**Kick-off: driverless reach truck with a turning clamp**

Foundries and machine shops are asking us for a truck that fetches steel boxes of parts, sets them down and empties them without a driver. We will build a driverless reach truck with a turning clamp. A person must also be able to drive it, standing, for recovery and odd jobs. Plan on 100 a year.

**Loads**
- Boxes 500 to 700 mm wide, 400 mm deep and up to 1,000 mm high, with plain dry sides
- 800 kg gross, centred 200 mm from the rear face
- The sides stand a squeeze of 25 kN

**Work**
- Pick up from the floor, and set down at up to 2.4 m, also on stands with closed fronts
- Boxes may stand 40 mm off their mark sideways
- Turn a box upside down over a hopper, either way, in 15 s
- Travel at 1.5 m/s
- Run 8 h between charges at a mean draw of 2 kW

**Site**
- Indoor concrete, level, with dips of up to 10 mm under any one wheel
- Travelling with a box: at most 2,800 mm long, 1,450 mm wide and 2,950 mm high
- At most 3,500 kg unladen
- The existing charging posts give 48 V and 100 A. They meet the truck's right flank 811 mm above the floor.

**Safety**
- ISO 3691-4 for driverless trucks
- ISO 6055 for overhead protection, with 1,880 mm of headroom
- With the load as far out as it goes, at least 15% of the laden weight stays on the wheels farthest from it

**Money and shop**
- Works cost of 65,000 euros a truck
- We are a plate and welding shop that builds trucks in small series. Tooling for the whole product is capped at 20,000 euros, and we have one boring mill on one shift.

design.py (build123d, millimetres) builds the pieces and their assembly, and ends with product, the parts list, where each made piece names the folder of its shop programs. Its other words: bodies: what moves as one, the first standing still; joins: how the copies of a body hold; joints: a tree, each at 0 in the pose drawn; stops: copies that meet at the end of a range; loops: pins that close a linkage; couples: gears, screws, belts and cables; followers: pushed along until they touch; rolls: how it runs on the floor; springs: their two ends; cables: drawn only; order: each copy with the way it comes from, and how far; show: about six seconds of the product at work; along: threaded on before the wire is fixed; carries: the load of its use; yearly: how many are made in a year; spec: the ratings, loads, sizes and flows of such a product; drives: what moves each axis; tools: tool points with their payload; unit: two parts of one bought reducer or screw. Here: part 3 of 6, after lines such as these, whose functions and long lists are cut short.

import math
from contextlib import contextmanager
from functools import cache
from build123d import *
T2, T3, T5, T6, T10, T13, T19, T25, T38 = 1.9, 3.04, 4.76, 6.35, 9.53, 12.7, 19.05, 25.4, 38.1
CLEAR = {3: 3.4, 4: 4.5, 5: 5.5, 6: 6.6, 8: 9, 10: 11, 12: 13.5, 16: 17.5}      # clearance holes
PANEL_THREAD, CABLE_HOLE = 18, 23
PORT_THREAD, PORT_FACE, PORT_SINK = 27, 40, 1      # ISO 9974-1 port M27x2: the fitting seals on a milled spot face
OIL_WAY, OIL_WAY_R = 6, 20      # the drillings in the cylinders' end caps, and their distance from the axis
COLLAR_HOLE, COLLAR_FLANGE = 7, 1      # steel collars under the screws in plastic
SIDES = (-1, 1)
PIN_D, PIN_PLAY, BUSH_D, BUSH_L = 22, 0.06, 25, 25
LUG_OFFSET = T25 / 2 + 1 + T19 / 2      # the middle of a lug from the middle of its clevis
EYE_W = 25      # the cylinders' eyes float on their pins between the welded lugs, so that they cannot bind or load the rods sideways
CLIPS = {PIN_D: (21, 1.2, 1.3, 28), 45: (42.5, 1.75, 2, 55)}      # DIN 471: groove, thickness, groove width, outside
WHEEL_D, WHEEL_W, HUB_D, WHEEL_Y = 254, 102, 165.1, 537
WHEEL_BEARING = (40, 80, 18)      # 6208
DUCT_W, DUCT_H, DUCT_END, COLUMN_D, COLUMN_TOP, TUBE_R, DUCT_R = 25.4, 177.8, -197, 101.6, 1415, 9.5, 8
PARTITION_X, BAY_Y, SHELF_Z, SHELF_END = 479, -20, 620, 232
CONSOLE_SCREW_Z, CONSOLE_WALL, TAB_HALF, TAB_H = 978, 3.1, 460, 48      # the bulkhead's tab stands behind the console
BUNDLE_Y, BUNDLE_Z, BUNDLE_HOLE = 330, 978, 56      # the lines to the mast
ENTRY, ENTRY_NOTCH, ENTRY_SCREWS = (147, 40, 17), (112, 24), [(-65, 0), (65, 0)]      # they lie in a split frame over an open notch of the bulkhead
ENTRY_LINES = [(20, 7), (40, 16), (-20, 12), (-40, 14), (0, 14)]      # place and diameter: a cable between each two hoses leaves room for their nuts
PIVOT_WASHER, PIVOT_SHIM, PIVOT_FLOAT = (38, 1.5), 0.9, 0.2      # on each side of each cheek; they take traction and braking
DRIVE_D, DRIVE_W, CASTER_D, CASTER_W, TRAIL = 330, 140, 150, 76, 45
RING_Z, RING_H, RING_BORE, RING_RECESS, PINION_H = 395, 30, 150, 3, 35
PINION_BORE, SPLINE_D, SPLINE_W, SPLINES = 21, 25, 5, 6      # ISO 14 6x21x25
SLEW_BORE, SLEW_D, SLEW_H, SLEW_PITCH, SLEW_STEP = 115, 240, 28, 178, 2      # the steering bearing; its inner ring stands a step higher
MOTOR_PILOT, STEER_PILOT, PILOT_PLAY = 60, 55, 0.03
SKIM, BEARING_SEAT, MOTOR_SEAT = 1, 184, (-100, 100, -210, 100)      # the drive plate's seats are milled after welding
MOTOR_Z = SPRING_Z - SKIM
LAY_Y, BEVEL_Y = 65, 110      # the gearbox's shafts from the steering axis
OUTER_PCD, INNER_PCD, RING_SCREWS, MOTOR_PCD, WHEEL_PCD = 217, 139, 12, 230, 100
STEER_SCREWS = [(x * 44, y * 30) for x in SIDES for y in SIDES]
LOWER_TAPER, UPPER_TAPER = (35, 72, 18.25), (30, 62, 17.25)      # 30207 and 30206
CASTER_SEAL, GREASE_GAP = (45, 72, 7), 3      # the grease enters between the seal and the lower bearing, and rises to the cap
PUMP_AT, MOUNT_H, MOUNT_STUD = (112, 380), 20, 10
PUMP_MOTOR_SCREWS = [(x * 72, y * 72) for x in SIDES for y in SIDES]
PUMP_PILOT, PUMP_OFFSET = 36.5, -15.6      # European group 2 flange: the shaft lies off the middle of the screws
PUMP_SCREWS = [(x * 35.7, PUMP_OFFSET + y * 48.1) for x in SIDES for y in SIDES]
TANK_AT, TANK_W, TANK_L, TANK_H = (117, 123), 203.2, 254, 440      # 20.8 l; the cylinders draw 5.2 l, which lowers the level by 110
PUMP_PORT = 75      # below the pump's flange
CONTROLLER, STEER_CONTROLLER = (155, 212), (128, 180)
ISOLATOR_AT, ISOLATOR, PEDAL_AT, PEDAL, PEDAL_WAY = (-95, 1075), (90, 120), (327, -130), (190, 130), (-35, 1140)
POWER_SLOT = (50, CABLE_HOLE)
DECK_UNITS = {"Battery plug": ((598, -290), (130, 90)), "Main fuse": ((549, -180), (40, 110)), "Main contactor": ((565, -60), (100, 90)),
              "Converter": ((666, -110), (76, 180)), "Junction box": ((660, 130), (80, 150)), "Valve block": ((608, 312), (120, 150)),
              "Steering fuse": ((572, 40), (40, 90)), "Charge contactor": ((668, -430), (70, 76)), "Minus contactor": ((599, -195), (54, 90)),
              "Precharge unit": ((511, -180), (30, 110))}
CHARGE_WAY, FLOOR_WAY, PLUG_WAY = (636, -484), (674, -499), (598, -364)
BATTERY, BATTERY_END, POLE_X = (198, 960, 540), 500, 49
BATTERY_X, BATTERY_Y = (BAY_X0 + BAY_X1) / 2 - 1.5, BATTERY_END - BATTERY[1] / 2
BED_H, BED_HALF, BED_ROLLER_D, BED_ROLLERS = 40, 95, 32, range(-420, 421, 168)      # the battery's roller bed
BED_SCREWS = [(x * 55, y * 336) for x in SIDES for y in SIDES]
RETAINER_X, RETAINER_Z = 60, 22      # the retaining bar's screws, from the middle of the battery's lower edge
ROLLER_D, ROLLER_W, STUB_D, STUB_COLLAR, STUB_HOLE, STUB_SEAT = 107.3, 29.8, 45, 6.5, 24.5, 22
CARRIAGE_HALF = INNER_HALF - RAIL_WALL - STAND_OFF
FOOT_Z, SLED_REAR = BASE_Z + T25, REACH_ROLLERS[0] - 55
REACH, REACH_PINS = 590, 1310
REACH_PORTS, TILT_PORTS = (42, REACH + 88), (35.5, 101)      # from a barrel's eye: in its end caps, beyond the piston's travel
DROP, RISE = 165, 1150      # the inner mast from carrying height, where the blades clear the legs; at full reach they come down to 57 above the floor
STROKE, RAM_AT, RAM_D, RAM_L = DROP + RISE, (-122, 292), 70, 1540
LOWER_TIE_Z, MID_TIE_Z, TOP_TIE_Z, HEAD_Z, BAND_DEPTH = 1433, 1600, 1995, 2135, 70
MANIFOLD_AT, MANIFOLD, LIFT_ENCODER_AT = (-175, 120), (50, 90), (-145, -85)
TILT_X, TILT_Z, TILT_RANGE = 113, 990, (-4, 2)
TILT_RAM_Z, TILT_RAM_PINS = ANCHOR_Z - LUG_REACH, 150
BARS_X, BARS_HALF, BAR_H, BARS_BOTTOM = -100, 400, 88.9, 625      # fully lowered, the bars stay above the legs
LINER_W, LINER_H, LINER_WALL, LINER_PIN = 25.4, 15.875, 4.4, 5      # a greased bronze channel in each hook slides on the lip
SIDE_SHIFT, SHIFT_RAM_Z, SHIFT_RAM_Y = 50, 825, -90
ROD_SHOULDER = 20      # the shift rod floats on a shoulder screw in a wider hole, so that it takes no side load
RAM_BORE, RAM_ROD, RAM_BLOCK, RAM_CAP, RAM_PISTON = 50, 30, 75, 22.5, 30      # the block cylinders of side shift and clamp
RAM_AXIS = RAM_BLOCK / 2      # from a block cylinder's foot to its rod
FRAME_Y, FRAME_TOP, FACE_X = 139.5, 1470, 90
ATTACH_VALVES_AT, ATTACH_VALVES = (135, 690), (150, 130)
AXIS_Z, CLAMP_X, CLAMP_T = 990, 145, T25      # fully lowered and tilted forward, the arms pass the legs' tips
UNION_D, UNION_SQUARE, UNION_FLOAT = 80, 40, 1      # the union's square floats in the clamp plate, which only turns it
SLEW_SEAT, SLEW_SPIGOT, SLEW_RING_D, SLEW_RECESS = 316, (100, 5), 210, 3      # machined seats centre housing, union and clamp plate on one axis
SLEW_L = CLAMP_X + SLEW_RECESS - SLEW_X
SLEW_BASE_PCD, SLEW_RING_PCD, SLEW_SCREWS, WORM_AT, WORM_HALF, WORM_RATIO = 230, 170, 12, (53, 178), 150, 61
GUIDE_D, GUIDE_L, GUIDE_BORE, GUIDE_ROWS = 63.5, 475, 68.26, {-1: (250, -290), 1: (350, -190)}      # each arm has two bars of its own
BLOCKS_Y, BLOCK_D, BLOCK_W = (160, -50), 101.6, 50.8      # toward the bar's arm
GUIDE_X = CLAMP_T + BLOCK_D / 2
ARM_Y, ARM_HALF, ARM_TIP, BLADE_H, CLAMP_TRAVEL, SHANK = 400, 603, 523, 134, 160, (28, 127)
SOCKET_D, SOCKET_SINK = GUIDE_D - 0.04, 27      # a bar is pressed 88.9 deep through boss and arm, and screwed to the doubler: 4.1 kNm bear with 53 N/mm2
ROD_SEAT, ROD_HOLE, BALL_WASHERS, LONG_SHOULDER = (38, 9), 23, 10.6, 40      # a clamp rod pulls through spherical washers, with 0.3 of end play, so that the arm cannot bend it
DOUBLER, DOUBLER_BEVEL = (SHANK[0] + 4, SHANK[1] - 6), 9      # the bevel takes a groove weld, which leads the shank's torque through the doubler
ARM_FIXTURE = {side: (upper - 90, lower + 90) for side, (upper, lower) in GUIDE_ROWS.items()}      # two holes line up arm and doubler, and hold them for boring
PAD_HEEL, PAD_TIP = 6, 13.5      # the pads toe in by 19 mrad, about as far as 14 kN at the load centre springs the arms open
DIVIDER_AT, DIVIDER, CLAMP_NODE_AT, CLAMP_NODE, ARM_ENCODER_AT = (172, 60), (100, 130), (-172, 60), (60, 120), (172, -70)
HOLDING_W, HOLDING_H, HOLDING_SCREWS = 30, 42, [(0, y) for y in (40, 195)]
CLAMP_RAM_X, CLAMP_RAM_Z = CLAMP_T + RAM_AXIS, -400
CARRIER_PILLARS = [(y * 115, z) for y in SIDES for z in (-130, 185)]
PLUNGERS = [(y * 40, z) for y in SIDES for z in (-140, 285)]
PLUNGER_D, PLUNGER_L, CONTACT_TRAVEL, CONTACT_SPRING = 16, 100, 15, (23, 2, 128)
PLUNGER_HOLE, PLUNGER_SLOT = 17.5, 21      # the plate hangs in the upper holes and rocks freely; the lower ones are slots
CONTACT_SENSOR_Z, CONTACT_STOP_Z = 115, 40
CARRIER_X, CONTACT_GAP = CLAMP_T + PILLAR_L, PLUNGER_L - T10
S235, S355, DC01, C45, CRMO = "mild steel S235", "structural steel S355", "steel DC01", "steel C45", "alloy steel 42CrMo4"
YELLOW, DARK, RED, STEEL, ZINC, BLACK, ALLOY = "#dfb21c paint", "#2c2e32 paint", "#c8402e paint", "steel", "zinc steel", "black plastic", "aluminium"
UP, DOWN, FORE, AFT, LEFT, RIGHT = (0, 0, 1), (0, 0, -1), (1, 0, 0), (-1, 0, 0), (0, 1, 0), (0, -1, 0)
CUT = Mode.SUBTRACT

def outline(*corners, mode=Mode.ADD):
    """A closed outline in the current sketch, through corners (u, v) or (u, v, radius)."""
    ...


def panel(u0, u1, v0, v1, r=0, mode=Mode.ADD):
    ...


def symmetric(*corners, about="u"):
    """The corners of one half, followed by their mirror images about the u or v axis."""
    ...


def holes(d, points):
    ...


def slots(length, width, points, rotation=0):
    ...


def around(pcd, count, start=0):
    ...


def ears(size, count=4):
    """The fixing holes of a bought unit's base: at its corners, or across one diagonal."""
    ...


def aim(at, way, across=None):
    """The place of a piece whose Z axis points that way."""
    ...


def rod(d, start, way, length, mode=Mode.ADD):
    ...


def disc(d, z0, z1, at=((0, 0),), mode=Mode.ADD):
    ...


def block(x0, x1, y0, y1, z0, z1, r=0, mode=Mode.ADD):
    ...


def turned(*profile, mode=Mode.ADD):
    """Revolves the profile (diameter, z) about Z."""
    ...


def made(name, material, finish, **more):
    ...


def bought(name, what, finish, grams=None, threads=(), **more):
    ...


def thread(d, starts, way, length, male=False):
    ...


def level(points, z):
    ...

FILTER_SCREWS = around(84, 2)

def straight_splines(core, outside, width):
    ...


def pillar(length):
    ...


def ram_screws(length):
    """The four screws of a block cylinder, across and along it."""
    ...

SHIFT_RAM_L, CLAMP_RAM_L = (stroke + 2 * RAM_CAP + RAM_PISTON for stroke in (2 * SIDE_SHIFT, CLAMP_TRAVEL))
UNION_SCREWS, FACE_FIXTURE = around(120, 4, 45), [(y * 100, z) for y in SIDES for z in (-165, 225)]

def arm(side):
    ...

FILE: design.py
def doubler_blank(side):
    (rear, front), top, foot = DOUBLER, GUIDE_ROWS[side][0] + 60, 8 - ARM_HALF
    with BuildPart() as part:
        with BuildSketch(Plane.XZ):
            outline((rear, top, 25), (front, top, 25), (front, foot + BLADE_H - 16, 22), (265, foot + BLADE_H - 16, 60), (ARM_TIP - 120, foot + BLADE_H / 2 + 4, 12), (ARM_TIP - 120, foot + BLADE_H / 2 - 20, 12),
                    (265, foot, 60), (rear + 63, foot, 40), (rear, foot + 146, 60))
            holes(ROD_SEAT[0], [(CLAMP_RAM_X, CLAMP_RAM_Z)])
            holes(CLEAR[6], [(GUIDE_X, z) for z in ARM_FIXTURE[side]])
        extrude(amount=T13 / 2, both=True)
    return part.part


def doubler(side):
    """Welded all round on the outside of an arm, it halves the twist of shank and heel, and closes the sockets.

    The bevel is filled by MIG and capped with a fillet; the arm is straightened before its sockets are bored."""
    with BuildPart() as part:
        add(doubler_blank(side))
        chamfer(part.faces().sort_by(Axis((0, 0, 0), (0, side, 0)))[0].outer_wire().edges(), DOUBLER_BEVEL)
        with Locations(*[aim((GUIDE_X, side * T13 / 2, z), (0, side, 0)) for z in GUIDE_ROWS[side]]):
            CounterSinkHole(CLEAR[12] / 2, SOCKET_SINK / 2, T13, 90)
    return part.part


@made("Right arm", S355, DARK)
def make_right_arm():
    return arm(-1)


@made("Left arm", S355, DARK)
def make_left_arm():
    return arm(1)


@made("Right doubler", S355, DARK)
def make_right_doubler():
    return doubler(-1)


@made("Left doubler", S355, DARK)
def make_left_doubler():
    return doubler(1)


PAD_L = ARM_TIP - SHANK[1] - 3
PAD = [(14, -2, 5), (PAD_L, -2, 8), (PAD_L, 24 - BLADE_H, 8), (84, 24 - BLADE_H, 10), (70, -55, 20)]


def arm_pad(side):
    """Its back is at Y = 0."""
    with BuildPart() as part:
        with BuildSketch(Plane.XZ):
            outline(*PAD)
        extrude(amount=PAD_TIP + 1, both=True)
        with BuildSketch():
            outline((0, 0), (PAD_L, 0), (PAD_L, -side * PAD_TIP), (0, -side * PAD_HEEL))
        extrude(amount=-BLADE_H, mode=Mode.INTERSECT)
    return part.part


@made("Right pad", "rubber NBR", "#c2bfb8 rubber")
def make_right_pad():
    return arm_pad(-1)


@made("Left pad", "rubber NBR", "#c2bfb8 rubber")
def make_left_pad():
    return arm_pad(1)


@made("Contact carrier", S235, DARK)
def make_contact_carrier():
    with BuildPart() as part:
        with BuildSketch(Plane.YZ):
            outline(*symmetric((138, -165, 14), (138, 205, 14), (66, 310, 14), about="v"))
            holes(CLEAR[10], CARRIER_PILLARS + [(0, CONTACT_STOP_Z)])
            holes(PLUNGER_HOLE, [p for p in PLUNGERS if p[1] > 0])
            slots(PLUNGER_SLOT, PLUNGER_HOLE, [p for p in PLUNGERS if p[1] < 0], 90)
            holes(PANEL_THREAD, [(0, CONTACT_SENSOR_Z)])
        extrude(amount=T10)
    return part.part


@made("Contact plate", S235, DARK)
def make_contact_plate():
    with BuildPart() as part:
        with BuildSketch(Plane.YZ):
            panel(-95, 95, -178, 350, 30)
            holes(12, PLUNGERS)
        extrude(amount=T13)
    return part.part


@made("Contact stop", "free-cutting steel 11SMnPb30", "blackened steel")
def make_contact_stop():
    return pillar(CONTACT_GAP - CONTACT_TRAVEL)


@made("Contact spring", "spring steel", "blackened steel")
def make_contact_spring():
    outer, wire, _ = CONTACT_SPRING
    with BuildPart() as part:
        disc(outer, 0, CONTACT_GAP)
        disc(outer - 2 * wire, 0, CONTACT_GAP, mode=CUT)
    return part.part


# ======== Bought: fasteners and bearings
@cache
def make_cap_screw(d, length):
    head = {3: 5.5, 4: 7, 5: 8.5, 6: 10, 8: 13, 10: 16, 12: 18, 16: 24}[d]
    with BuildPart() as part:
        turned((0, -length), (d - 0.8, -length), (d, 0.4 - length), (d, 0), (head, 0), (head, 0.9 * d), (head - 0.2 * d, d), (0, d))
        with BuildSketch(Plane.XY.offset(d)):
            RegularPolygon({3: 2.5, 4: 3, 5: 4, 6: 5, 8: 6, 10: 8, 12: 10, 16: 14}[d] / 2, 6, major_radius=False)
        extrude(amount=-0.55 * d, mode=CUT)
    return part.part


@cache
def make_button_screw(d, length):
    head, high = {4: 7.6, 5: 9.5, 6: 10.5, 8: 14, 10: 17.5}[d], 0.55 * d
    with BuildPart() as part:
        turned((0, -length), (d - 0.8, -length), (d, 0.4 - length), (d, 0), (head, 0), (head, 0.15 * high), (0.8 * head, 0.68 * high, d / 2), (0.45 * head, high), (0, high))
        with BuildSketch(Plane.XY.offset(high)):
            RegularPolygon({4: 2.5, 5: 3, 6: 4, 8: 5, 10: 6}[d] / 2, 6, major_radius=False)
        extrude(amount=-0.6 * high, mode=CUT)
    return part.part


def ring(bore, outside, z0, z1):
    with BuildPart() as part:
        turned((bore, z0), (outside, z0), (outside, z1), (bore, z1))
    return part.part


def set_screw(d, length):
    with BuildPart() as part:
        turned((0, -length), (d - 1.2, -length), (d, 0.6 - length), (d, 0), (0, 0))
        with BuildSketch():
            RegularPolygon(d / 4, 6, major_radius=False)
        extrude(amount=-0.6 * d, mode=CUT)
    return part.part


@bought("Pillar stud", "ISO4026 M10x35", "blackened steel")
def make_pillar_stud():
    return set_screw(10, 35)


@bought("Thrust screw", "self-locking set screw M12x30, flat point, with a nylon patch to DIN 267-28", "blackened steel", 21, thread(12, [(0, 0, 0)], DOWN, 30, True))
def make_thrust_screw():
    return set_screw(12, 30)


def shoulder_screw(length):
    with BuildPart() as part:
        turned((0, -length - 22), (14, -length - 22), (16, -length - 21), (16, -length), (ROD_SHOULDER, -length), (ROD_SHOULDER, 0), (30, 0), (30, 14), (0, 14))
        spline(7, 14, 10, CUT)
    return part.part


@bought("Rod screw", "shoulder screw ISO 7379 20x20, thread M16", "blackened steel", 150, thread(16, [(0, 0, -ROD_SHOULDER)], DOWN, 22, True))
def make_rod_screw():
    return shoulder_screw(ROD_SHOULDER)


@bought("Long rod screw", "shoulder screw ISO 7379 20x40, thread M16", "blackened steel", 200, thread(16, [(0, 0, -LONG_SHOULDER)], DOWN, 22, True))
def make_long_rod_screw():
    return shoulder_screw(LONG_SHOULDER)


@bought("Cone seat", "conical seat DIN 6319 D 23.2", "blackened steel", 30)
def make_cone_seat():
    with BuildPart() as part:
        turned((23.2, 0), (36, 0), (36, 7.5), (34, 7.5), (23.2, 7.5 - 5.4 * math.tan(math.radians(30))))
    return part.part


@bought("Ball washer", "spherical washer DIN 6319 C 21", "blackened steel", 24)
def make_ball_washer():
    """Z = 0 is the foot of its seat."""
    with BuildPart() as part:
        add(ring(21, 36, 0, BALL_WASHERS))
        with Locations((0, 0, 33.48)):
            Sphere(31, mode=Mode.INTERSECT)
    return part.part


@bought("Socket screw", "ISO10642 M12x35", "blackened steel")
def make_socket_screw():
    with BuildPart() as part:
        turned((0, -35), (9.6, -35), (12, -33.8), (12, -7.44), (26.88, 0), (0, 0))
        spline(-4.5, 0, 8, CUT)
    return part.part

@bought("Thumb screw", "knurled thumb screw DIN 464 M6x12", ZINC, 28, thread(6, [(0, 0, 0)], DOWN, 12, True))
def make_thumb_screw():      # drawn without its knurl
    with BuildPart() as part:
        turned((0, -12), (5.2, -12), (6, -11.6), (6, 0), (12, 0), (12, 10), (24, 10), (24, 15, 1), (0, 15))
    return part.part


@bought("Pivot washer", "PTFE-lined thrust washer 22x38x1.5", "bronze", 8)
def make_pivot_washer():
    return ring(PIN_D + 0.1, PIVOT_WASHER[0], 0, PIVOT_WASHER[1])


@bought("Pivot shim", "hard stainless shim rings 22x38, picked for 0.2 of end float", STEEL, 5)
def make_pivot_shim():      # the washer's lining runs on it
    return ring(PIN_D + 0.1, PIVOT_WASHER[0], 0, PIVOT_SHIM)


@bought("Rod shim", "shim ring 20x30x0.8", STEEL, 2)
def make_rod_shim():
    return ring(ROD_SHOULDER + 0.1, 30, -0.8, 0)


@bought("Liner pin", "spring pin ISO 8752 5x12", "blackened steel", 1)
def make_liner_pin():      # 0.4 oversize as sold; drawn as pressed in
    return ring(LINER_PIN - 2, LINER_PIN, 0, 12)


@bought("Grease nipple", "grease nipple DIN 71412 A M6", ZINC, 3, thread(6, [(0, 0, 0)], DOWN, 5.5, True))
def make_grease_nipple():
    with BuildPart() as part:
        turned((2, -5.5), (6, -5.5), (6, 4), (4.5, 5), (4.5, 6), (6.5, 7.5), (4.5, 10), (2, 10))
        spline(0, 3, 7)
    return part.part


def m16_nut(high):
    with BuildPart() as part:
        with BuildSketch():
            RegularPolygon(12, 6, major_radius=False)
            holes(16, [(0, 0)])
        extrude(amount=high)
    return part.part


@bought("Anchor nut", "ISO4032 M16", ZINC)
def make_anchor_nut():
    return m16_nut(14.8)


@bought("Anchor lock nut", "ISO4035 M16", ZINC)
def make_anchor_lock_nut():
    return m16_nut(8)


def tube_insert(w, h):
    """Its ribs are 1 mm larger than the tube's bore as sold, and are drawn as squeezed"""
    with BuildPart() as part:
        block(-w / 2, w / 2, -h / 2, h / 2, 0, T5, DUCT_R)
        for depth, wall, mode in ((14, T5 - 0.04, Mode.ADD), (14, T5 + 2.5, CUT)):
            block(wall - w / 2, w / 2 - wall, wall - h / 2, h / 2 - wall, -depth, 0, DUCT_R - wall, mode)
    return part.part


@bought("Duct cap", "ribbed polyethylene tube insert 177.8x25.4", "#dfb21c plastic", 32)
def make_duct_cap():
    return tube_insert(DUCT_W, DUCT_H)


@bought("Column cap", "ribbed polyethylene tube insert 101.6x25.4", "#dfb21c plastic", 19)
def make_column_cap():
    return tube_insert(COLUMN_D, DUCT_W)


@bought("Pinion washer", "washer ISO 7093 M10", ZINC, 12)
def make_pinion_washer():
    return ring(10.5, 30, 0, 2.5)


@bought("Collar", "flanged steel compression limiter for M5", "blackened steel", 1)
def make_collar():
    with BuildPart() as part:
        turned((5.3, 0), (COLLAR_HOLE - 0.2, 0), (COLLAR_HOLE - 0.2, CONSOLE_WALL), (12, CONSOLE_WALL), (12, CONSOLE_WALL + COLLAR_FLANGE), (5.3, CONSOLE_WALL + COLLAR_FLANGE))
    return part.part


@bought("Grommet", "push-in cable grommet for a 23 mm hole", "black rubber", 2, material="rubber")
def make_grommet():
    with BuildPart() as part:
        turned((20, -7), (22, -7), (CABLE_HOLE + 0.6, -6), (CABLE_HOLE + 0.6, 0), (28, 0), (27, 2), (21, 2), (20, 1))
    return part.part


@bought("Slot grommet", "push-in oval cable grommet 50x23", "black rubber", 4, material="rubber")
def make_slot_grommet():
    with BuildPart() as part:
        for grow, z0, z1, mode in ((0.6, -7, 0, Mode.ADD), (5, 0, 2, Mode.ADD), (-3, -7, 2, CUT)):
            with BuildSketch(Plane.XY.offset(z0)):
                SlotOverall(POWER_SLOT[0] + grow, POWER_SLOT[1] + grow)
            extrude(amount=z1 - z0, mode=mode)
    return part.part


@bought("Hose grommet", "bell-mouthed hose grommet for a 56 mm hole", "black rubber", 25, material="rubber")
def make_hose_grommet():
    with BuildPart() as part:
        turned((45, -14, 4), (BUNDLE_HOLE - 1, -14), (BUNDLE_HOLE + 0.6, -12), (BUNDLE_HOLE + 0.6, 0), (68, 0), (66, 6), (45, 6, 6))
    return part.part


@bought("Hose entry", "split cable entry frame 147x40x17 with five slit inserts", BLACK, 90)
def make_hose_entry():      # drawn as one piece
    width, high, thick = ENTRY
    with BuildPart() as part:
        with BuildSketch():
            RectangleRounded(width, high, 5)
            holes(CLEAR[5], ENTRY_SCREWS)
            for u, d in ENTRY_LINES:
                holes(d, [(u, 0)])
        extrude(amount=thick)
    return part.part


def circlip(d):
    groove, thick, _, outside = CLIPS[d]
    with BuildPart() as part:
        with BuildSketch():
            Circle(outside / 2)
            holes(groove, [(0, 0)])
            panel(0, outside, -1.5, 1.5, mode=CUT)
        extrude(amount=thick)
    return part.part


@bought("Pin circlip", "circlip DIN 471 22x1.2", "blackened steel", 2, flexible=True, material="spring steel")
def make_pin_circlip():
    return circlip(PIN_D)


@bought("Roller circlip", "circlip DIN 471 45x1.75", "blackened steel", 8, flexible=True, material="spring steel")
def make_roller_circlip():
    return circlip(STUB_D)


@bought("Bush", "wrapped PTFE-lined plain bush 22x25x25", "bronze", 20)
def make_bush():      # 0.06 oversize as sold; drawn as pressed in
    return ring(PIN_D, BUSH_D, -BUSH_L / 2, BUSH_L / 2)


@bought("Guide bush", "wrapped PTFE-lined plain bush 2 1/2 x 2 11/16 x 2 inch", "blackened steel", 200)
def make_guide_bush():      # 0.1 oversize as sold; drawn as pressed in
    bore, half = GUIDE_D + 0.15, BLOCK_W / 2
    with BuildPart() as part:
        turned((bore + 2, -half), (GUIDE_BORE, -half), (GUIDE_BORE, half), (bore + 2, half), (bore, half - 1), (bore, 1 - half))
    return part.part


@bought("Mast roller", "sealed mast guide roller bearing 45x107.3x30", STEEL, 1500)
def make_mast_roller():
    with BuildPart() as part:
        turned((STUB_D, 1), (STUB_D + 2, 0), (ROLLER_D - 6, 0), (ROLLER_D, 3), (ROLLER_D, ROLLER_W - 3), (ROLLER_D - 6, ROLLER_W), (70, ROLLER_W), (70, STUB_SEAT), (STUB_D, STUB_SEAT))
    return part.part


def race(size, outer):
    bore, outside, width = size
    parting, seat, chamfered = bore + 0.4 * (outside - bore) + 0.1 * outer, outside if outer else bore, outside - 2 if outer else bore + 2
    with BuildPart() as part:
        turned((parting, 0), (chamfered, 0), (seat, 1), (seat, width - 1), (chamfered, width), (parting, width))
    return part.part


@bought("Wheel bearing inner", "ball bearing 6208-2RS 40x80x18", STEEL, 140)
def make_wheel_bearing_inner():
    return race(WHEEL_BEARING, False)


@bought("Wheel bearing outer", "ball bearing 6208-2RS 40x80x18", STEEL, 230)
def make_wheel_bearing_outer():
    return race(WHEEL_BEARING, True)


@bought("Lower cone", "tapered roller bearing 30207", STEEL, 200)
def make_lower_cone():
    return race(LOWER_TAPER, False)


@bought("Lower cup", "tapered roller bearing 30207", STEEL, 120)
def make_lower_cup():
    return race(LOWER_TAPER, True)


@bought("Upper cone", "tapered roller bearing 30206", STEEL, 100)
def make_upper_cone():
    return race(UPPER_TAPER, False)


@bought("Upper cup", "tapered roller bearing 30206", STEEL, 130)
def make_upper_cup():
    return race(UPPER_TAPER, True)


@bought("Caster seal", "shaft seal DIN 3760 AS 45x72x7, NBR, with dust lip", "black rubber", 30, material="rubber")
def make_caster_seal():
    bore, outside, width = CASTER_SEAL
    with BuildPart() as part:
        turned((bore + 2, 0), (outside, 0), (outside, width), (outside - 4, width), (outside - 4, 2), (bore + 6, 2), (bore + 6, 6), (bore + 1, 6), (bore - 0.6, 4.5), (bore + 2, 2), (bore - 0.2, 0.6))
    return part.part


@bought("Grease cap", "pressed steel grease cap 62 with vent hole", ZINC, 35)
def make_grease_cap():      # 0.3 oversize as sold; drawn as pressed in
    d = UPPER_TAPER[1] + 0.05
    with BuildPart() as part:
        turned((d - 2, -7), (d, -7), (d, 0), (d + 4, 0), (d + 4, 2), (d, 2), (d, 8, 4), (1.5, 8), (1.5, 7), (d - 2, 7, 3))
    return part.part


@bought("Kingpin nut", "self-locking slotted nut GUK M30x1.5", "blackened steel", 70, thread(30, [(0, 0, 0)], UP, 10.9))
def make_kingpin_nut():
    with BuildPart() as part:
        turned((30, 0), (40, 0), (47, 2), (47, 8), (41, 8), (41, 10.9), (30, 10.9))
        with PolarLocations(23.5, 4):
            Box(5, 5, 20, mode=CUT)
    return part.part


# ======== Bought: wheels and the drive unit
@bought("Load tyre", "press-on polyurethane tyre 254x102x165", "#5a5040 plastic", 5500)
def make_load_tyre():      # its steel band is 0.5 tight as sold; drawn as pressed on
    with BuildPart() as part:
        turned((HUB_D - 0.08, -WHEEL_W / 2), (WHEEL_D, 3 - WHEEL_W / 2, 10), (WHEEL_D, WHEEL_W / 2 - 3, 10), (HUB_D - 0.08, WHEEL_W / 2))
    return part.part


@bought("Caster wheel", "Vulkollan wheel 150x76 with sealed bearings, bore 22, 1100 kg", "#b8743a plastic", 4100)
def make_caster_wheel():
    half = CASTER_W / 2
    with BuildPart() as part:
        turned((PIN_D, -half), (50, -half), (60, 8 - half), (105, 8 - half), (110, 1 - half), (CASTER_D, 3 - half, 8), (CASTER_D, half - 3, 8), (110, half - 1), (105, half - 8), (60, half - 8), (50, half), (PIN_D, half))
    return part.part


@bought("Drive wheel", "polyurethane drive wheel 330x140", "#b8743a plastic", 19000)
def make_drive_wheel():
    half = DRIVE_W / 2
    with BuildPart() as part:
        turned((60, 0), (235, 0), (240, -half), (DRIVE_D, 4 - half, 14), (DRIVE_D, half - 4, 14), (240, half), (235, 14), (60, 14))
        disc(CLEAR[12], 0, 14, around(WHEEL_PCD, 5), CUT)
    return part.part


GEARBOX = "helical and spiral bevel drive gearbox 20:1, oil filled"      # its wheels are drawn as pitch cylinders
AXLE_Z = DRIVE_D / 2
INPUT_GEAR = [(15, 350, 359), (29.5, 359, 373), (30, 373, 440)]      # diameter, from, to
LAY_GEAR = [(15, 340, 343), (29.5, 343, 359), (99.5, 359, 373), (15, 373, 379)]
BEVEL_GEAR = [(49, AXLE_Z + 55, AXLE_Z + 80), (28, AXLE_Z + 80, 343), (59.5, 343, 357)]
OUTPUT_GEAR = [(59.9, -10, 0), (130, 0, 20), (55, 20, BEVEL_Y + 25), (160, BEVEL_Y + 25, BEVEL_Y + 42)]


def stepped(steps, at=(0, 0), grow=0, mode=Mode.ADD):
    for d, z0, z1 in steps:
        disc(d + grow, z0 - grow / 2, z1 + grow / 2, [at], mode)


@bought("Gearbox case", GEARBOX, DARK, 30000, thread(8, level(around(OUTER_PCD, RING_SCREWS, 15), RING_Z), DOWN, 17))
def make_gearbox_case():
    with BuildPart() as part:
        disc(240, 337, RING_Z)
        disc(74, AXLE_Z, RING_Z, [(0, BEVEL_Y + 1)])
        disc(RING_BORE - PILOT_PLAY, RING_Z, RING_Z + 12)
        rod(196, (0, 75, AXLE_Z), LEFT, 88)
        rod(140, (0, 22, AXLE_Z), LEFT, 55)
        block(-60, 60, 75, 110, AXLE_Z, 340, 12)
        stepped(INPUT_GEAR, grow=0.2, mode=CUT)
        stepped(LAY_GEAR, (0, LAY_Y), 0.2, CUT)
        stepped(BEVEL_GEAR, (0, BEVEL_Y), 0.2, CUT)
        for d, y0, y1 in OUTPUT_GEAR[2:]:
            rod(d + 0.2, (0, y0 - 0.1, AXLE_Z), LEFT, y1 - y0 + 0.2, CUT)
        block(-6, 6, 0, LAY_Y, 360, 372, mode=CUT)
        block(-6, 6, LAY_Y, BEVEL_Y, 344, 356, mode=CUT)
        block(-6, 6, BEVEL_Y, BEVEL_Y + 30, AXLE_Z + 57, AXLE_Z + 78, mode=CUT)
        disc(8, RING_Z - 17, RING_Z, around(OUTER_PCD, RING_SCREWS, 15), CUT)
    return part.part


def spline(z0, z1, flats, mode=Mode.ADD):
    """A splined shaft end or socket, drawn as a hexagon"""
    with BuildSketch(Plane.XY.offset(z0)) as section:
        RegularPolygon(flats / 2, 6, major_radius=False)
    extrude(section.sketch, z1 - z0, mode=mode)


@bought("Gearbox input", GEARBOX, STEEL, 400)
def make_gearbox_input():
    with BuildPart() as part:
        stepped(INPUT_GEAR)
        spline(410, 440, 18.05, CUT)
    return part.part


@bought("Gearbox lay shaft", GEARBOX, STEEL, 1000)
def make_gearbox_lay_shaft():
    with BuildPart() as part:
        stepped(LAY_GEAR)
    return part.part


@bought("Gearbox bevel shaft", GEARBOX, STEEL, 1200)
def make_gearbox_bevel_shaft():
    with BuildPart() as part:
        stepped(BEVEL_GEAR)
    return part.part


@bought("Gearbox output", GEARBOX, STEEL, 6800, thread(12, level(around(WHEEL_PCD, 5), 0), UP, 20))
def make_gearbox_output():
    with BuildPart() as part:
        stepped(OUTPUT_GEAR)
        disc(12, 0, 20, around(WHEEL_PCD, 5), CUT)
    return part.part


SLEWING = f"sealed crossed roller slewing bearing {SLEW_BORE}x{SLEW_D}x{SLEW_H}, C0 135 kN"
SLEW_HEADS = SLEW_H - 9      # the floor of the outer ring's counterbores


def raceway(d):
    middle = (SLEW_H + SLEW_STEP) / 2
    return [(d, middle + 4), (d + 8, middle), (d, middle - 4)]


@bought("Steering bearing outer", SLEWING, STEEL, 4000)
def make_steering_bearing_outer():
    bore = SLEW_PITCH + 0.1
    with BuildPart() as part:
        turned((bore, 0), (SLEW_D, 0), (SLEW_D, SLEW_H), (bore, SLEW_H), *raceway(bore))
        disc(CLEAR[8], 0, SLEW_H, around(OUTER_PCD, RING_SCREWS, 15), CUT)
        disc(14, SLEW_HEADS, SLEW_H, around(OUTER_PCD, RING_SCREWS, 15), CUT)
    return part.part


@bought("Steering bearing inner", SLEWING, STEEL, 2800, thread(8, level(around(INNER_PCD, RING_SCREWS), SLEW_H + SLEW_STEP), DOWN, SLEW_H))
def make_steering_bearing_inner():
    top = SLEW_H + SLEW_STEP
    with BuildPart() as part:
        turned((SLEW_BORE, SLEW_STEP), (SLEW_BORE, top), (SLEW_PITCH, top), *raceway(SLEW_PITCH), (SLEW_PITCH, SLEW_STEP))
        disc(8, SLEW_STEP, top, around(INNER_PCD, RING_SCREWS), CUT)
    return part.part


TRACTION = "three-phase traction motor 48 V 7 kW"
STATOR_TOP, SHIELD_TOP, BRAKE_H, BRAKE_PCD, ENCODER_PCD, ENCODER_PLUG = 250, 315, 66, 145, 66, 16


def finned_shield(d, z0, z1, tie_rods):
    """A ventilated end shield with four ears for the tie rods."""
    turned((0, z0), (d, z0), (d, z1 - 6), (d - 12, z1), (0, z1))
    disc(22, z0, z0 + 14, tie_rods)
    with Locations((0, 0, (z0 + z1) / 2 + 4)):
        with PolarLocations(d / 2, 20):
            Box(14, 12, (z1 - z0) * 0.5, mode=CUT)


@bought("Traction stator", TRACTION, "black paint", 31000)
def make_traction_stator():
    with BuildPart() as part:
        block(-95, 95, -95, 95, 0, 18, 14)
        disc(180, 18, STATOR_TOP)
        disc(8, 18, STATOR_TOP, around(196, 4, 20))
        disc(MOTOR_PILOT - PILOT_PLAY, -10, 0)
        turned((INNER_PCD - 18, 0), (INNER_PCD + 18, 0), (INNER_PCD + 18, 11), (INNER_PCD - 18, 11), mode=CUT)
        stepped([(25, -10, 40), (110, 40, STATOR_TOP - 20), (25, STATOR_TOP - 20, STATOR_TOP)], grow=0.2, mode=CUT)
        disc(CLEAR[12], 0, 18, around(MOTOR_PCD, 4, 45), CUT)
    return part.part


@bought("Traction end shield", TRACTION, ALLOY, 3500, thread(8, level(around(BRAKE_PCD, 3), SHIELD_TOP), DOWN, 18))
def make_traction_end_shield():
    with BuildPart() as part:
        finned_shield(192, STATOR_TOP, SHIELD_TOP, around(196, 4, 20))
        disc(25.2, STATOR_TOP, SHIELD_TOP, mode=CUT)
        disc(8, SHIELD_TOP - 18, SHIELD_TOP, around(BRAKE_PCD, 3), CUT)
    return part.part


@bought("Traction rotor", TRACTION, STEEL, 14000)
def make_traction_rotor():
    with BuildPart() as part:
        stepped([(25, 440 - MOTOR_Z, 40), (110, 40, STATOR_TOP - 20), (25, STATOR_TOP - 20, SHIELD_TOP), (10, SHIELD_TOP + BRAKE_H - 15, SHIELD_TOP + BRAKE_H + 20)])
        spline(SHIELD_TOP, SHIELD_TOP + BRAKE_H - 15, 18)
        spline(412 - MOTOR_Z, 440 - MOTOR_Z, 18)
    return part.part


BRAKE = "spring-applied electromagnetic brake 24 V 50 W 60 Nm"


@bought("Brake", BRAKE, STEEL, 6600, thread(4, level(around(ENCODER_PCD, 2), BRAKE_H), DOWN, 10))
def make_brake():
    with BuildPart() as part:
        turned((30, 0), (165, 0), (165, BRAKE_H - 2), (161, BRAKE_H), (30, BRAKE_H), (30, 18.2), (124.4, 18.2), (124.4, 7.8), (30, 7.8))
        disc(CLEAR[8], 0, BRAKE_H, around(BRAKE_PCD, 3), CUT)
        disc(4, BRAKE_H - 10, BRAKE_H, around(ENCODER_PCD, 2), CUT)
    return part.part


@bought("Brake disc", BRAKE, "#5a4a3a plastic", 400)
def make_brake_disc():
    with BuildPart() as part:
        disc(124, 8, 18)
        spline(8, 18, 18.05, CUT)
    return part.part


@bought("Wheel encoder", "hollow-shaft safety encoder 24 V 1024 ppr, two channels, with a second output for the drive", BLACK, 300)
def make_wheel_encoder():
    with BuildPart() as part:
        turned((10.2, 0), (76, 0), (76, 4), (56, 4), (56, 38), (52, 40), (0, 40), (0, 24), (10.2, 24))
        disc(12, 40, 52, [(0, s * ENCODER_PLUG) for s in SIDES])
        disc(CLEAR[4], 0, 4, around(ENCODER_PCD, 2), CUT)
    return part.part


STEERING = "steering motor 48 V 0.6 kW, geared 46:1, with spring-applied brake 24 V 20 W 4 Nm and two-channel absolute safety encoder"
STEER_CAP, STEER_LENGTH = 356, 392      # the brake lies below the cap, the encoder above it
PINION_Z = RING_Z - 3


@bought("Steering motor", STEERING, ALLOY, 11400)
def make_steering_motor():
    with BuildPart() as part:
        block(-56, 56, -45, 45, 0, 12, 12)
        disc(STEER_PILOT - PILOT_PLAY, -12, 0)
        turned((0, 12), (78, 12), (78, 95), (92, 110), (92, 150), (88, 150), (88, 260), (92, 260), (92, STEER_CAP - 6), (84, STEER_CAP), (56, STEER_CAP), (56, STEER_LENGTH), (0, STEER_LENGTH))
        for z in (120, 134, 274, 292):
            turned((84, z), (94, z), (94, z + 7), (84, z + 7), mode=CUT)
        stepped([(30, -12, 30), (60, 30, 50)], grow=0.2, mode=CUT)
        disc(CLEAR[8], 0, 12, STEER_SCREWS, CUT)
    return part.part


PINION_TOP = PINION_Z + PINION_H - MOTOR_Z


@bought("Steering shaft", STEERING, STEEL, 900, thread(10, [(0, 0, PINION_TOP - PINION_H + 0.5)], UP, 26))
def make_steering_shaft():
    end = PINION_TOP - PINION_H + 0.5
    with BuildPart() as part:
        stepped([(30, PINION_TOP, 30), (60, 30, 50)])
        extrude(Pos(0, 0, end) * straight_splines(PINION_BORE - 0.02, SPLINE_D - 0.4, SPLINE_W - 0.03), PINION_TOP - end)
        disc(10, end, end + 26, mode=CUT)
    return part.part


# ======== Bought: hydraulics
PUMP_MOTOR = "three-phase pump motor 48 V 8 kW with splined hollow shaft DIN 5482 17x14"


@bought("Pump motor", PUMP_MOTOR, "black paint", 38000)
def make_pump_motor():
    with BuildPart() as part:
        block(-84, 84, -84, 84, 0, 14, 12)
        disc(168, 14, 260)
        disc(8, 14, 260, around(182, 4, 70))
        disc(PUMP_PILOT - PILOT_PLAY, -5, 0)
        spline(-5, 16, 15.05, CUT)
        disc(CLEAR[8], 0, 14, PUMP_MOTOR_SCREWS, CUT)
    return part.part


@bought("Pump end shield", PUMP_MOTOR, ALLOY, 3000)
def make_pump_end_shield():
    with BuildPart() as part:
        finned_shield(176, 260, 320, around(182, 4, 70))
    return part.part


@bought("Gear pump", "gear pump group 2, 11 cm3, 200 bar, European flange, splined shaft DIN 5482 17x14", ALLOY, 3600)
def make_gear_pump():
    with BuildPart() as part:
        block(-44, 44, PUMP_OFFSET - 57, PUMP_OFFSET + 57, -18, 0, 10)
        block(-42, 42, PUMP_OFFSET - 38, PUMP_OFFSET + 38, -112, -18, 16)
        disc(PUMP_PILOT - PILOT_PLAY, 0, 5)
        spline(5, 26, 15)
        rod(26, (0, PUMP_OFFSET, -PUMP_PORT), FORE, 52)
        rod(32, (0, PUMP_OFFSET, -PUMP_PORT), RIGHT, 50)
        disc(CLEAR[8], -18, 0, PUMP_SCREWS, CUT)
    return part.part


@bought("Rubber mount", "anti-vibration mount 30x20 M8x10 male-female", "black rubber", 40, thread(8, [(0, 0, 0)], DOWN, MOUNT_STUD, True) + thread(8, [(0, 0, MOUNT_H)], DOWN, 10))
def make_rubber_mount():
    with BuildPart() as part:
        turned((0, -MOUNT_STUD), (8, -MOUNT_STUD), (8, 0), (30, 0), (30, MOUNT_H), (8, MOUNT_H), (8, MOUNT_H - 10), (0, MOUNT_H - 10))
    return part.part


LID_Z = SHELF_Z + T13 + T19 + TANK_H + T10
SUCTION_DROP, RETURN_PORT = PUMP_PORT - MOUNT_H + PORT_SINK, 30
PORT_STEM = thread(PORT_THREAD, [(0, 0, 0)], UP, 16, True)


@bought("Suction elbow", "banjo elbow M27x2 with ISO 9974-2 face seal, bore 20, and suction strainer", ZINC, 420, PORT_STEM)
def make_suction_elbow():
    with BuildPart() as part:
        turned((0, -SUCTION_DROP - 18), (36, -SUCTION_DROP - 18), (36, 0), (PORT_THREAD, 0), (PORT_THREAD, 16), (24, 16), (24, 70), (0, 70))
        rod(30, (0, 0, -SUCTION_DROP), LEFT, 30)
    return part.part


@bought("Drain plug", "magnetic plug M27x2 with ISO 9974-4 face seal", ZINC, 80, PORT_STEM)
def make_drain_plug():
    with BuildPart() as part:
        turned((0, -5), (32, -5), (32, 0), (PORT_THREAD, 0), (PORT_THREAD, 16), (0, 16))
        spline(-5, 6, 12, CUT)
    return part.part


@bought("Oil filter", "tank-top return filter 40 l/min with gasket and return pipe", ALLOY, 900)
def make_oil_filter():
    with BuildPart() as part:
        turned((0, 50 - TANK_H), (22, 50 - TANK_H), (22, -150), (60, -150), (60, 0), (98, 0), (98, 8), (70, 8), (70, 50), (76, 50), (76, 58), (40, 66), (0, 66))
        rod(24, (0, 0, RETURN_PORT), LEFT, 48)
        disc(CLEAR[6], 0, 8, FILTER_SCREWS, CUT)
    return part.part


@bought("Filler cap", "breather filler cap M27x2 with gasket and dipstick", "red plastic", 70, thread(PORT_THREAD, [(0, 0, 0)], DOWN, 12, True))
def make_filler_cap():
    with BuildPart() as part:
        turned((0, -100), (4, -100), (4, -12), (PORT_THREAD, -12), (PORT_THREAD, 0), (36, 0), (36, 22), (48, 22), (48, 38, 5), (0, 38))
    return part.part


def unit_base(size, thick, d, count=4):
    block(-size[0] / 2, size[0] / 2, -size[1] / 2, size[1] / 2, 0, thick, 4)
    disc(CLEAR[d], 0, thick, ears(size, count), CUT)


@bought("Valve block", "proportional valve block for lift, reach and attachment supply, 24 V, relief 180 bar", STEEL, 12000)
def make_valve_block():
    size = DECK_UNITS["Valve block"][1]
    with BuildPart() as part:
        unit_base(size, 10, 6, 2)
        block(-44, 44, -72, 72, 10, 110)
        disc(36, 110, 170, [(x, y) for x in (-22, 22) for y in (-46, 0, 46)])
    return part.part


@bought("Attachment valves", "CAN valve block for tilt, shift, rotation and clamp with check valves, 24 V, 160 bar, with 135 bar relief valve for the clamp", "#3a3c40 paint", 8000)
def make_attachment_valves():
    with BuildPart() as part:
        unit_base(ATTACH_VALVES, 10, 8)
        block(-58, 58, -63, 63, 10, 70)
        disc(24, 70, 108, [(x, y) for x in (-42, -14, 14, 42) for y in (-32, 32)])
    return part.part


@bought("Lift manifold", "flow divider with lowering brake valve", ZINC, 1300)
def make_lift_manifold():
    with BuildPart() as part:
        unit_base(MANIFOLD, 8, 6, 2)
        block(-25, 25, -29, 29, 8, 60)
    return part.part


@bought("Flow divider", "spool flow divider and combiner 50:50, 2 to 8 l/min, with end-of-stroke valves", ZINC, 4200)
def make_flow_divider():
    with BuildPart() as part:
        unit_base(DIVIDER, 10, 6, 2)
        block(-44, 44, -48, 48, 10, 70, 4)
    return part.part


HOLDING_SENSOR = (CLAMP_RAM_L / 2, 24)


@bought("Holding valve", "flanged twin pilot-operated check valve 250 bar with pressure transducer 24 V", ZINC, 2200)
def make_holding_valve():      # it seals on both ports of its cylinder, with no hose between
    with BuildPart() as part:
        block(-HOLDING_W / 2, HOLDING_W / 2, 0, CLAMP_RAM_L, 0, HOLDING_H, 2)
        disc(20, HOLDING_H, HOLDING_H + HOLDING_SENSOR[1], [(0, HOLDING_SENSOR[0])])
        disc(CLEAR[6], 0, HOLDING_H, HOLDING_SCREWS, CUT)
    return part.part


def oil_way(at, out, inward, reach):
    """A port in an end cap, at that point of the axis: a cross drilling, and one along the axis into the bore."""
    start = Vector(at) + Vector(out) * OIL_WAY_R
    rod(OIL_WAY, start - Vector(out) * OIL_WAY / 2, out, RAM_BLOCK / 2, CUT)
    rod(OIL_WAY - 1, start, inward, reach, CUT)


def eye(z, neck):
    """A cylinder's eye about Y at that height, with its neck reaching to z + neck."""
    rod(48, (0, -EYE_W / 2, z), LEFT, EYE_W)
    block(-15, 15, -EYE_W / 2, EYE_W / 2, *sorted((z, z + neck)))
    rod(PIN_D, (0, -EYE_W / 2, z), LEFT, EYE_W, CUT)


REACH_RAM = f"double-acting hydraulic cylinder 50/30x{REACH}, cushioned"


@bought("Reach barrel", REACH_RAM, "black paint", 7500)
def make_reach_barrel():
    with BuildPart() as part:
        disc(63, 35, REACH + 95)
        eye(0, 36)
        stepped([(50, 50, REACH + 80), (30.1, REACH + 80, REACH + 95)], mode=CUT)
        for z, inward in zip(REACH_PORTS, (UP, DOWN)):
            oil_way((0, 0, z), LEFT, inward, 10)
    return part.part


@bought("Reach rod", REACH_RAM, "chrome", 4300)
def make_reach_rod():
    with BuildPart() as part:
        stepped([(49.9, REACH + 50, REACH + 80), (30, REACH + 80, REACH_PINS - 30)])
        eye(REACH_PINS, -31)
    return part.part


LIFT_RAM = f"single-acting hydraulic lift cylinder 45x{STROKE} with hose-burst valve"
RAM_TOP = HEAD_Z - FOOT_Z


@bought("Lift barrel", LIFT_RAM, DARK, 20000, thread(12, [(0, 0, 0)], UP, 24))
def make_lift_barrel():
    with BuildPart() as part:
        turned((12, 0), (RAM_D - 2, 0), (RAM_D, 1), (RAM_D, RAM_L - 3), (RAM_D - 6, RAM_L), (45.1, RAM_L), (45.1, STROKE + 70), (54, STROKE + 70), (54, 30), (0, 30), (0, 24), (12, 24))
    return part.part


@bought("Lift rod", LIFT_RAM, "chrome", 24000, thread(12, [(0, 0, RAM_TOP)], DOWN, 24))
def make_lift_rod():
    with BuildPart() as part:
        stepped([(53.9, DROP + 30, DROP + 70), (45, DROP + 70, RAM_TOP)])
        disc(12, RAM_TOP - 24, RAM_TOP, mode=CUT)
    return part.part


TILT_RAM = "double-acting hydraulic cylinder 63/30x35"
TILT_OUT, TILT_IN = ((TILT_Z - TILT_RAM_Z) * math.sin(math.radians(abs(a))) for a in TILT_RANGE)


@bought("Tilt barrel", TILT_RAM, "black paint", 2200)
def make_tilt_barrel():
    with BuildPart() as part:
        disc(76, 30, 108)
        eye(0, 31)
        stepped([(63, 52 - TILT_IN, 72 + TILT_OUT), (30.1, 72 + TILT_OUT, 108)], mode=CUT)
        for z, out, inward in zip(TILT_PORTS, (RIGHT, LEFT), (UP, DOWN)):
            oil_way((0, 0, z), out, inward, 10)
    return part.part


@bought("Tilt rod", TILT_RAM, "chrome", 1000)
def make_tilt_rod():
    with BuildPart() as part:
        stepped([(62.9, 52, 72), (30, 72, TILT_RAM_PINS - 27)])
        eye(TILT_RAM_PINS, -28)
    return part.part


def block_ports(length):
    return RAM_CAP / 2, length - RAM_CAP / 2


def block_barrel(length, ports):
    """A block cylinder along Y that stands on Z = 0; its ports open that way."""
    with BuildPart() as part:
        block(-RAM_BLOCK / 2, RAM_BLOCK / 2, 0, length, 0, RAM_AXIS + RAM_BLOCK / 2)
        rod(RAM_BORE, (0, RAM_CAP, RAM_AXIS), LEFT, length - 2 * RAM_CAP, CUT)
        rod(RAM_ROD + 0.1, (0, RAM_CAP, RAM_AXIS), LEFT, length, CUT)
        disc(CLEAR[12], 0, RAM_BLOCK, ram_screws(length), CUT)
        for y, inward in zip(block_ports(length), (LEFT, RIGHT)):
            oil_way((0, y, RAM_AXIS), ports, inward, RAM_CAP)
    return part.part


def block_rod(out, end):
    with BuildPart() as part:
        rod(RAM_BORE - 0.1, (0, RAM_CAP + out, RAM_AXIS), LEFT, RAM_PISTON)
        rod(RAM_ROD, (0, RAM_CAP + out, RAM_AXIS), LEFT, end - RAM_CAP - out)
        rod(16, (0, end, RAM_AXIS), RIGHT, 28, CUT)
    return part.part


SHIFT_RAM, CLAMP_RAM = (f"hydraulic block cylinder {RAM_BORE}/{RAM_ROD}x{stroke}" for stroke in (2 * SIDE_SHIFT, CLAMP_TRAVEL))
UPRIGHT_Y = CARRIAGE_HALF - T25 / 2 - LUG_OFFSET
ROD_SEAT_Y = ARM_Y + T38 - ROD_SEAT[1]
SHIFT_ROD_END, CLAMP_ROD_END = UPRIGHT_Y - T19 / 2 - SHIFT_RAM_Y, ROD_SEAT_Y + BALL_WASHERS - LONG_SHOULDER - 2


@bought("Shift barrel", SHIFT_RAM, "black paint", 5800)
def make_shift_barrel():
    return block_barrel(SHIFT_RAM_L, FORE)


@bought("Shift rod", SHIFT_RAM, "chrome", 1300, thread(16, [(0, SHIFT_ROD_END, RAM_AXIS)], RIGHT, 28))
def make_shift_rod():
    return block_rod(SIDE_SHIFT, SHIFT_ROD_END)


@bought("Clamp barrel", CLAMP_RAM, "black paint", 7400, thread(6, level(HOLDING_SCREWS, RAM_BLOCK), DOWN, 10))
def make_clamp_barrel():
    with BuildPart() as part:
        add(block_barrel(CLAMP_RAM_L, UP))
        disc(6, RAM_BLOCK - 10, RAM_BLOCK, HOLDING_SCREWS, CUT)
    return part.part


@bought("Clamp rod", CLAMP_RAM, "chrome", 1450, thread(16, [(0, CLAMP_ROD_END, RAM_AXIS)], RIGHT, 28))
def make_clamp_rod():
    return block_rod(CLAMP_TRAVEL, CLAMP_ROD_END)


@bought("Chain anchor", "leaf chain anchor bolt M16 for LH0844", ZINC, 250, thread(16, [(0, 0, 0)], DOWN, 68, True))
def make_chain_anchor():
    with BuildPart() as part:
        turned((0, -68), (14, -68), (16, -67), (16, 0), (26, 0), (26, 38), (22, 40), (0, 40))
        for y in (-5, 5):
            block(-14, 14, y - 2, y + 2, 18, 40, mode=CUT)
    return part.part


SLEW = f"slewing drive 6.5 kNm with self-locking worm gearbox {WORM_RATIO}:1"      # worm and wheel are drawn as pitch cylinders
WORM_D, ORBIT_SCREWS = 60, [(0, -53), (0, 53)]      # SAE A two-bolt flange
WHEEL_PITCH = 2 * WORM_AT[1] - WORM_D - 1


@bought("Slew housing", SLEW, DARK, 26000, thread(16, level(around(SLEW_BASE_PCD, SLEW_SCREWS, 15), 0), UP, 24) + thread(12, [(-WORM_HALF, WORM_AT[1] + v, WORM_AT[0]) for _, v in ORBIT_SCREWS], FORE, 24))
def make_slew_housing():
    (z, y), spigot = WORM_AT, SLEW_SPIGOT[0] - PILOT_PLAY
    with BuildPart() as part:
        turned((90, -SLEW_SPIGOT[1]), (spigot, -SLEW_SPIGOT[1]), (spigot, 0), (312, 0), (320, 4), (320, 96), (300, 104), (SLEW_RING_D + 0.2, 104), (SLEW_RING_D + 0.2, z + 20.1),
               (WHEEL_PITCH + 0.2, z + 20.1), (WHEEL_PITCH + 0.2, z - 20.1), (90, z - 20.1))
        rod(96, (-WORM_HALF, y, z), FORE, 2 * WORM_HALF)
        block(-WORM_HALF, 30 - WORM_HALF, y - 66, y + 66, z - 20, z + 20)
        disc(WHEEL_PITCH + 0.2, z - 20.1, z + 20.1, mode=CUT)
        rod(WORM_D + 0.2, (-100.1, y, z), FORE, 200.2, CUT)
        rod(36.2, (-WORM_HALF, y, z), FORE, 2 * WORM_HALF - 15, CUT)
        block(-20, 20, y - 40, y, z - 10, z + 10, mode=CUT)
        disc(16, 0, 24, around(SLEW_BASE_PCD, SLEW_SCREWS, 15), CUT)
        for _, v in ORBIT_SCREWS:
            rod(12, (-WORM_HALF, y + v, z), FORE, 24, CUT)
    return part.part


@bought("Slew ring", SLEW, STEEL, 22000, thread(16, level(around(SLEW_RING_PCD, SLEW_SCREWS, 15), SLEW_L), DOWN, 26))
def make_slew_ring():
    z = WORM_AT[0]
    with BuildPart() as part:
        turned((120, z - 20), (WHEEL_PITCH, z - 20), (WHEEL_PITCH, z + 20), (SLEW_RING_D, z + 20), (SLEW_RING_D, SLEW_L), (120, SLEW_L))
        disc(16, SLEW_L - 26, SLEW_L, around(SLEW_RING_PCD, SLEW_SCREWS, 15), CUT)
    return part.part


@bought("Slew worm", SLEW, STEEL, 5000)
def make_slew_worm():
    """Z = 0 is the motor's flange."""
    with BuildPart() as part:
        stepped([(36, 2, WORM_HALF - 100), (WORM_D, WORM_HALF - 100, WORM_HALF + 100), (36, WORM_HALF + 100, 2 * WORM_HALF - 16)])
        spline(2, 40, 22.05, CUT)
    return part.part


ORBITAL = "hydraulic orbital motor 125 cm3, 160 bar, with encoder"


@bought("Rotator motor", ORBITAL, "#7d8184 paint", 5600)
def make_rotator_motor():
    with BuildPart() as part:
        block(-20, 20, -66, 66, -14, 0, 12)
        turned((0, -180), (78, -180), (84, -176), (84, -120), (76, -120), (76, 0), (0, 0))
        stepped([(28, -60, 0), (56, -100, -60)], grow=0.2, mode=CUT)
        disc(CLEAR[12], -14, 0, ORBIT_SCREWS, CUT)
    return part.part


@bought("Rotator shaft", ORBITAL, STEEL, 1100)
def make_rotator_shaft():
    with BuildPart() as part:
        stepped([(28, -60, 2), (56, -100, -60)])
        spline(2, 38, 22)
    return part.part


UNION = "rotary union, two oil passages 250 bar, with 4-way slip ring"

UNION_SHOULDER, UNION_END = T25 - SKIM + SLEW_L - 2, CLAMP_X + CLAMP_T + 36 - BARS_X - FACE_X


@bought("Union housing", UNION, ALLOY, 2200)
def make_union_housing():
    pilot = UNION_D - PILOT_PLAY
    with BuildPart() as part:
        turned((0, -45), (UNION_D, -45), (UNION_D, -10), (136, -10), (136, 0), (pilot, 0), (pilot, 110), (56.2, 110), (56.2, 90.1), (66.2, 90.1), (66.2, 69.9), (56.2, 69.9), (56.2, 0), (0, 0))
        disc(CLEAR[6], -10, 0, UNION_SCREWS, CUT)
    return part.part


@bought("Union spindle", UNION, STEEL, 3000)
def make_union_spindle():
    half = UNION_SQUARE / 2
    with BuildPart() as part:
        stepped([(56, 1, 70), (66, 70, 90), (56, 90, UNION_SHOULDER)])
        block(-half, half, -half, half, UNION_SHOULDER, UNION_END, 6)
    return part.part


# ======== Bought: electrics
BATTERY_PACK = "sealed LiFePO4 traction battery 48 V (51.2 V) 460 Ah in a steel tray, with BMS: cell protection, thermistors, cut-off, CAN"
BED = "roller bed 960x190x40 for side battery change, six ball-bearing rollers, 600 kg"


def retainer_holes(y, z):
    return [(x * RETAINER_X, y, z) for x in SIDES]


@bought("Battery", BATTERY_PACK, "#202226 paint", 260000, thread(10, retainer_holes(BATTERY[1] / 2, RETAINER_Z), RIGHT, 20))
def make_battery():      # two tiers of sixteen 230 Ah cells, 174 x 54 x 207 each
    x, y, z = BATTERY[0] / 2, BATTERY[1] / 2, BATTERY[2]
    with BuildPart() as part:
        block(-x, x, -y, y, 0, z, 5)
        disc(22, z, z + 10, [(u * POLE_X, PLUG_WAY[1] - BATTERY_Y) for u in SIDES])
        block(-60, 60, y - 30, y, 170, 230, mode=CUT)      # the pull handle and its recess
        block(-75, 75, y, y + 22, 192, 208)
        block(-60, 60, y, y + 8, 192, 208, mode=CUT)
        for p in retainer_holes(y, RETAINER_Z):
            rod(10, p, RIGHT, 20, CUT)
    return part.part


BED_AXLE_Z, BED_INSIDE = BED_H - BED_ROLLER_D / 2, BED_HALF - 10


@bought("Roller bed", BED, ZINC, 9500, thread(10, retainer_holes(BATTERY[1] / 2, BED_H - RETAINER_Z), RIGHT, 20))
def make_roller_bed():
    end, top = BATTERY[1] / 2, BED_H - 4
    with BuildPart() as part:
        block(-BED_HALF, BED_HALF, -end, end, 0, top)
        block(-BED_INSIDE, BED_INSIDE, 25 - end, end - 25, 0, top, mode=CUT)
        for _, y in BED_SCREWS[:2]:
            block(-BED_INSIDE, BED_INSIDE, y - 20, y + 20, 0, 5)
        disc(CLEAR[8], 0, 5, BED_SCREWS, CUT)
        for y in BED_ROLLERS:
            rod(12.1, (-BED_HALF, y, BED_AXLE_Z), FORE, 2 * BED_HALF, CUT)
        for p in retainer_holes(end, BED_H - RETAINER_Z):
            rod(10, p, RIGHT, 20, CUT)
    return part.part


@bought("Bed roller", BED, STEEL, 700)
def make_bed_roller():
    with BuildPart() as part:
        stepped([(12, -BED_HALF, BED_HALF), (BED_ROLLER_D, 0.2 - BED_INSIDE, BED_INSIDE - 0.2)])
    return part.part


TERMINALS, BUSBAR_STUDS = (-52, -26, 0, 26, 52), (-30, -10, 10, 30)      # on a controller: battery minus and plus, then the three phases


def controller(size, high):
    with BuildPart() as part:
        unit_base(size, 10, 6)
        block(3 - size[0] / 2, size[0] / 2 - 3, 16 - size[1] / 2, size[1] / 2 - 16, 10, high, 10)
        disc(16, high, high + 14, [(u, -45) for u in TERMINALS])
        block(-24, 24, 35, 62, high, high + 16, 3)      # keyed signal plug
    return part.part


@bought("Motor controller", "AC motor controller 48 V 350 A, CAN", BLACK, 3000)
def make_motor_controller():
    return controller(CONTROLLER, 58)


@bought("Steering controller", "AC steering controller 48 V 70 A, CAN", BLACK, 1100)
def make_steering_controller():
    return controller(STEER_CONTROLLER, 44)


def cased_unit(size, high, d, count=2):
    """A unit on a base plate, with its fixing ears at the two ends."""
    unit_base(size, 4, d, count)
    block(-size[0] / 2, size[0] / 2, 15 - size[1] / 2, size[1] / 2 - 15, 4, high, 4)


@bought("Battery plug", "battery connector DIN 320 A", "#55585c plastic", 600)
def make_battery_plug():
    with BuildPart() as part:
        cased_unit(DECK_UNITS["Battery plug"][1], 60, 6)
        block(-25, 25, -6, 6, 60, 85, 3)
    return part.part


@bought("Main fuse", "fuse 250 A in a covered holder", "#c9c2ae plastic", 200)
def make_main_fuse():
    with BuildPart() as part:
        cased_unit(DECK_UNITS["Main fuse"][1], 50, 6)
    return part.part


@bought("Steering fuse", "fuse 63 A in a covered holder", "#c9c2ae plastic", 120)
def make_steering_fuse():
    with BuildPart() as part:
        cased_unit(DECK_UNITS["Steering fuse"][1], 50, 6)
    return part.part


@bought("Charge contactor", "two-pole DC contactor 48 V 100 A with 100 A fuse, coil 24 V", BLACK, 650)
def make_charge_contactor():
    with BuildPart() as part:
        cased_unit(DECK_UNITS["Charge contactor"][1], 60, 6)
    return part.part


@bought("Main contactor", "DC contactor 48 V 400 A with mirror contact, plus and minus busbars, coil 24 V", BLACK, 1100)
def make_main_contactor():
    with BuildPart() as part:
        cased_unit(DECK_UNITS["Main contactor"][1], 60, 6)
        disc(16, 60, 74, [(x, 0) for x in BUSBAR_STUDS])
    return part.part


@bought("Minus contactor", "sealed DC contactor 48 V 350 A with mirror contact, coil 24 V", BLACK, 500)
def make_minus_contactor():
    with BuildPart() as part:
        cased_unit(DECK_UNITS["Minus contactor"][1], 70, 6)
    return part.part


@bought("Precharge unit", "precharge unit 48 V: relay with mirror contact, 10 ohm 100 W resistor and 6 A slow fuse, coil 24 V", ALLOY, 250)
def make_precharge_unit():
    with BuildPart() as part:
        cased_unit(DECK_UNITS["Precharge unit"][1], 34, 6)
    return part.part


@bought("Isolator", "emergency battery disconnect switch 48 V 250 A, lockable", "#b02a20 plastic", 900)
def make_isolator():
    with BuildPart() as part:
        cased_unit(ISOLATOR, 60, 6, 4)
        turned((0, 60), (18, 60), (18, 78), (56, 80), (56, 98, 10), (0, 102))
    return part.part


@bought("Pedal", "dead-man brake pedal 24 V with two-channel safety switch", "black rubber", 1400)
def make_pedal():
    with BuildPart() as part:
        unit_base(PEDAL, 4, 6)
        with BuildSketch(Plane.XZ):
            outline((18 - PEDAL[0] / 2, 4), (PEDAL[0] / 2 - 18, 4), (PEDAL[0] / 2 - 18, 30, 6), (18 - PEDAL[0] / 2, 14, 6))
        extrude(amount=PEDAL[1] / 2 - 4, both=True)
    return part.part


@bought("Clamp node", "sealed CAN input module 24 V, four analogue and two switch inputs", BLACK, 350)
def make_clamp_node():
    with BuildPart() as part:
        cased_unit(CLAMP_NODE, 45, 5)
    return part.part


@bought("Junction box", "fused distribution box 24 V 20 A with CAN hub and keyed plugs", "#8a8d90 plastic", 700)
def make_junction_box():
    with BuildPart() as part:
        cased_unit(DECK_UNITS["Junction box"][1], 70, 6)
    return part.part


@bought("Converter", "DC-DC converter 48 V to 24 V 500 W with 15 A input fuse and enable input", ALLOY, 1500)
def make_converter():
    with BuildPart() as part:
        cased_unit(DECK_UNITS["Converter"][1], 60, 6)
        for x in range(-30, 31, 12):
            block(x - 3, x + 3, -80, 80, 48, 60, mode=CUT)
    return part.part
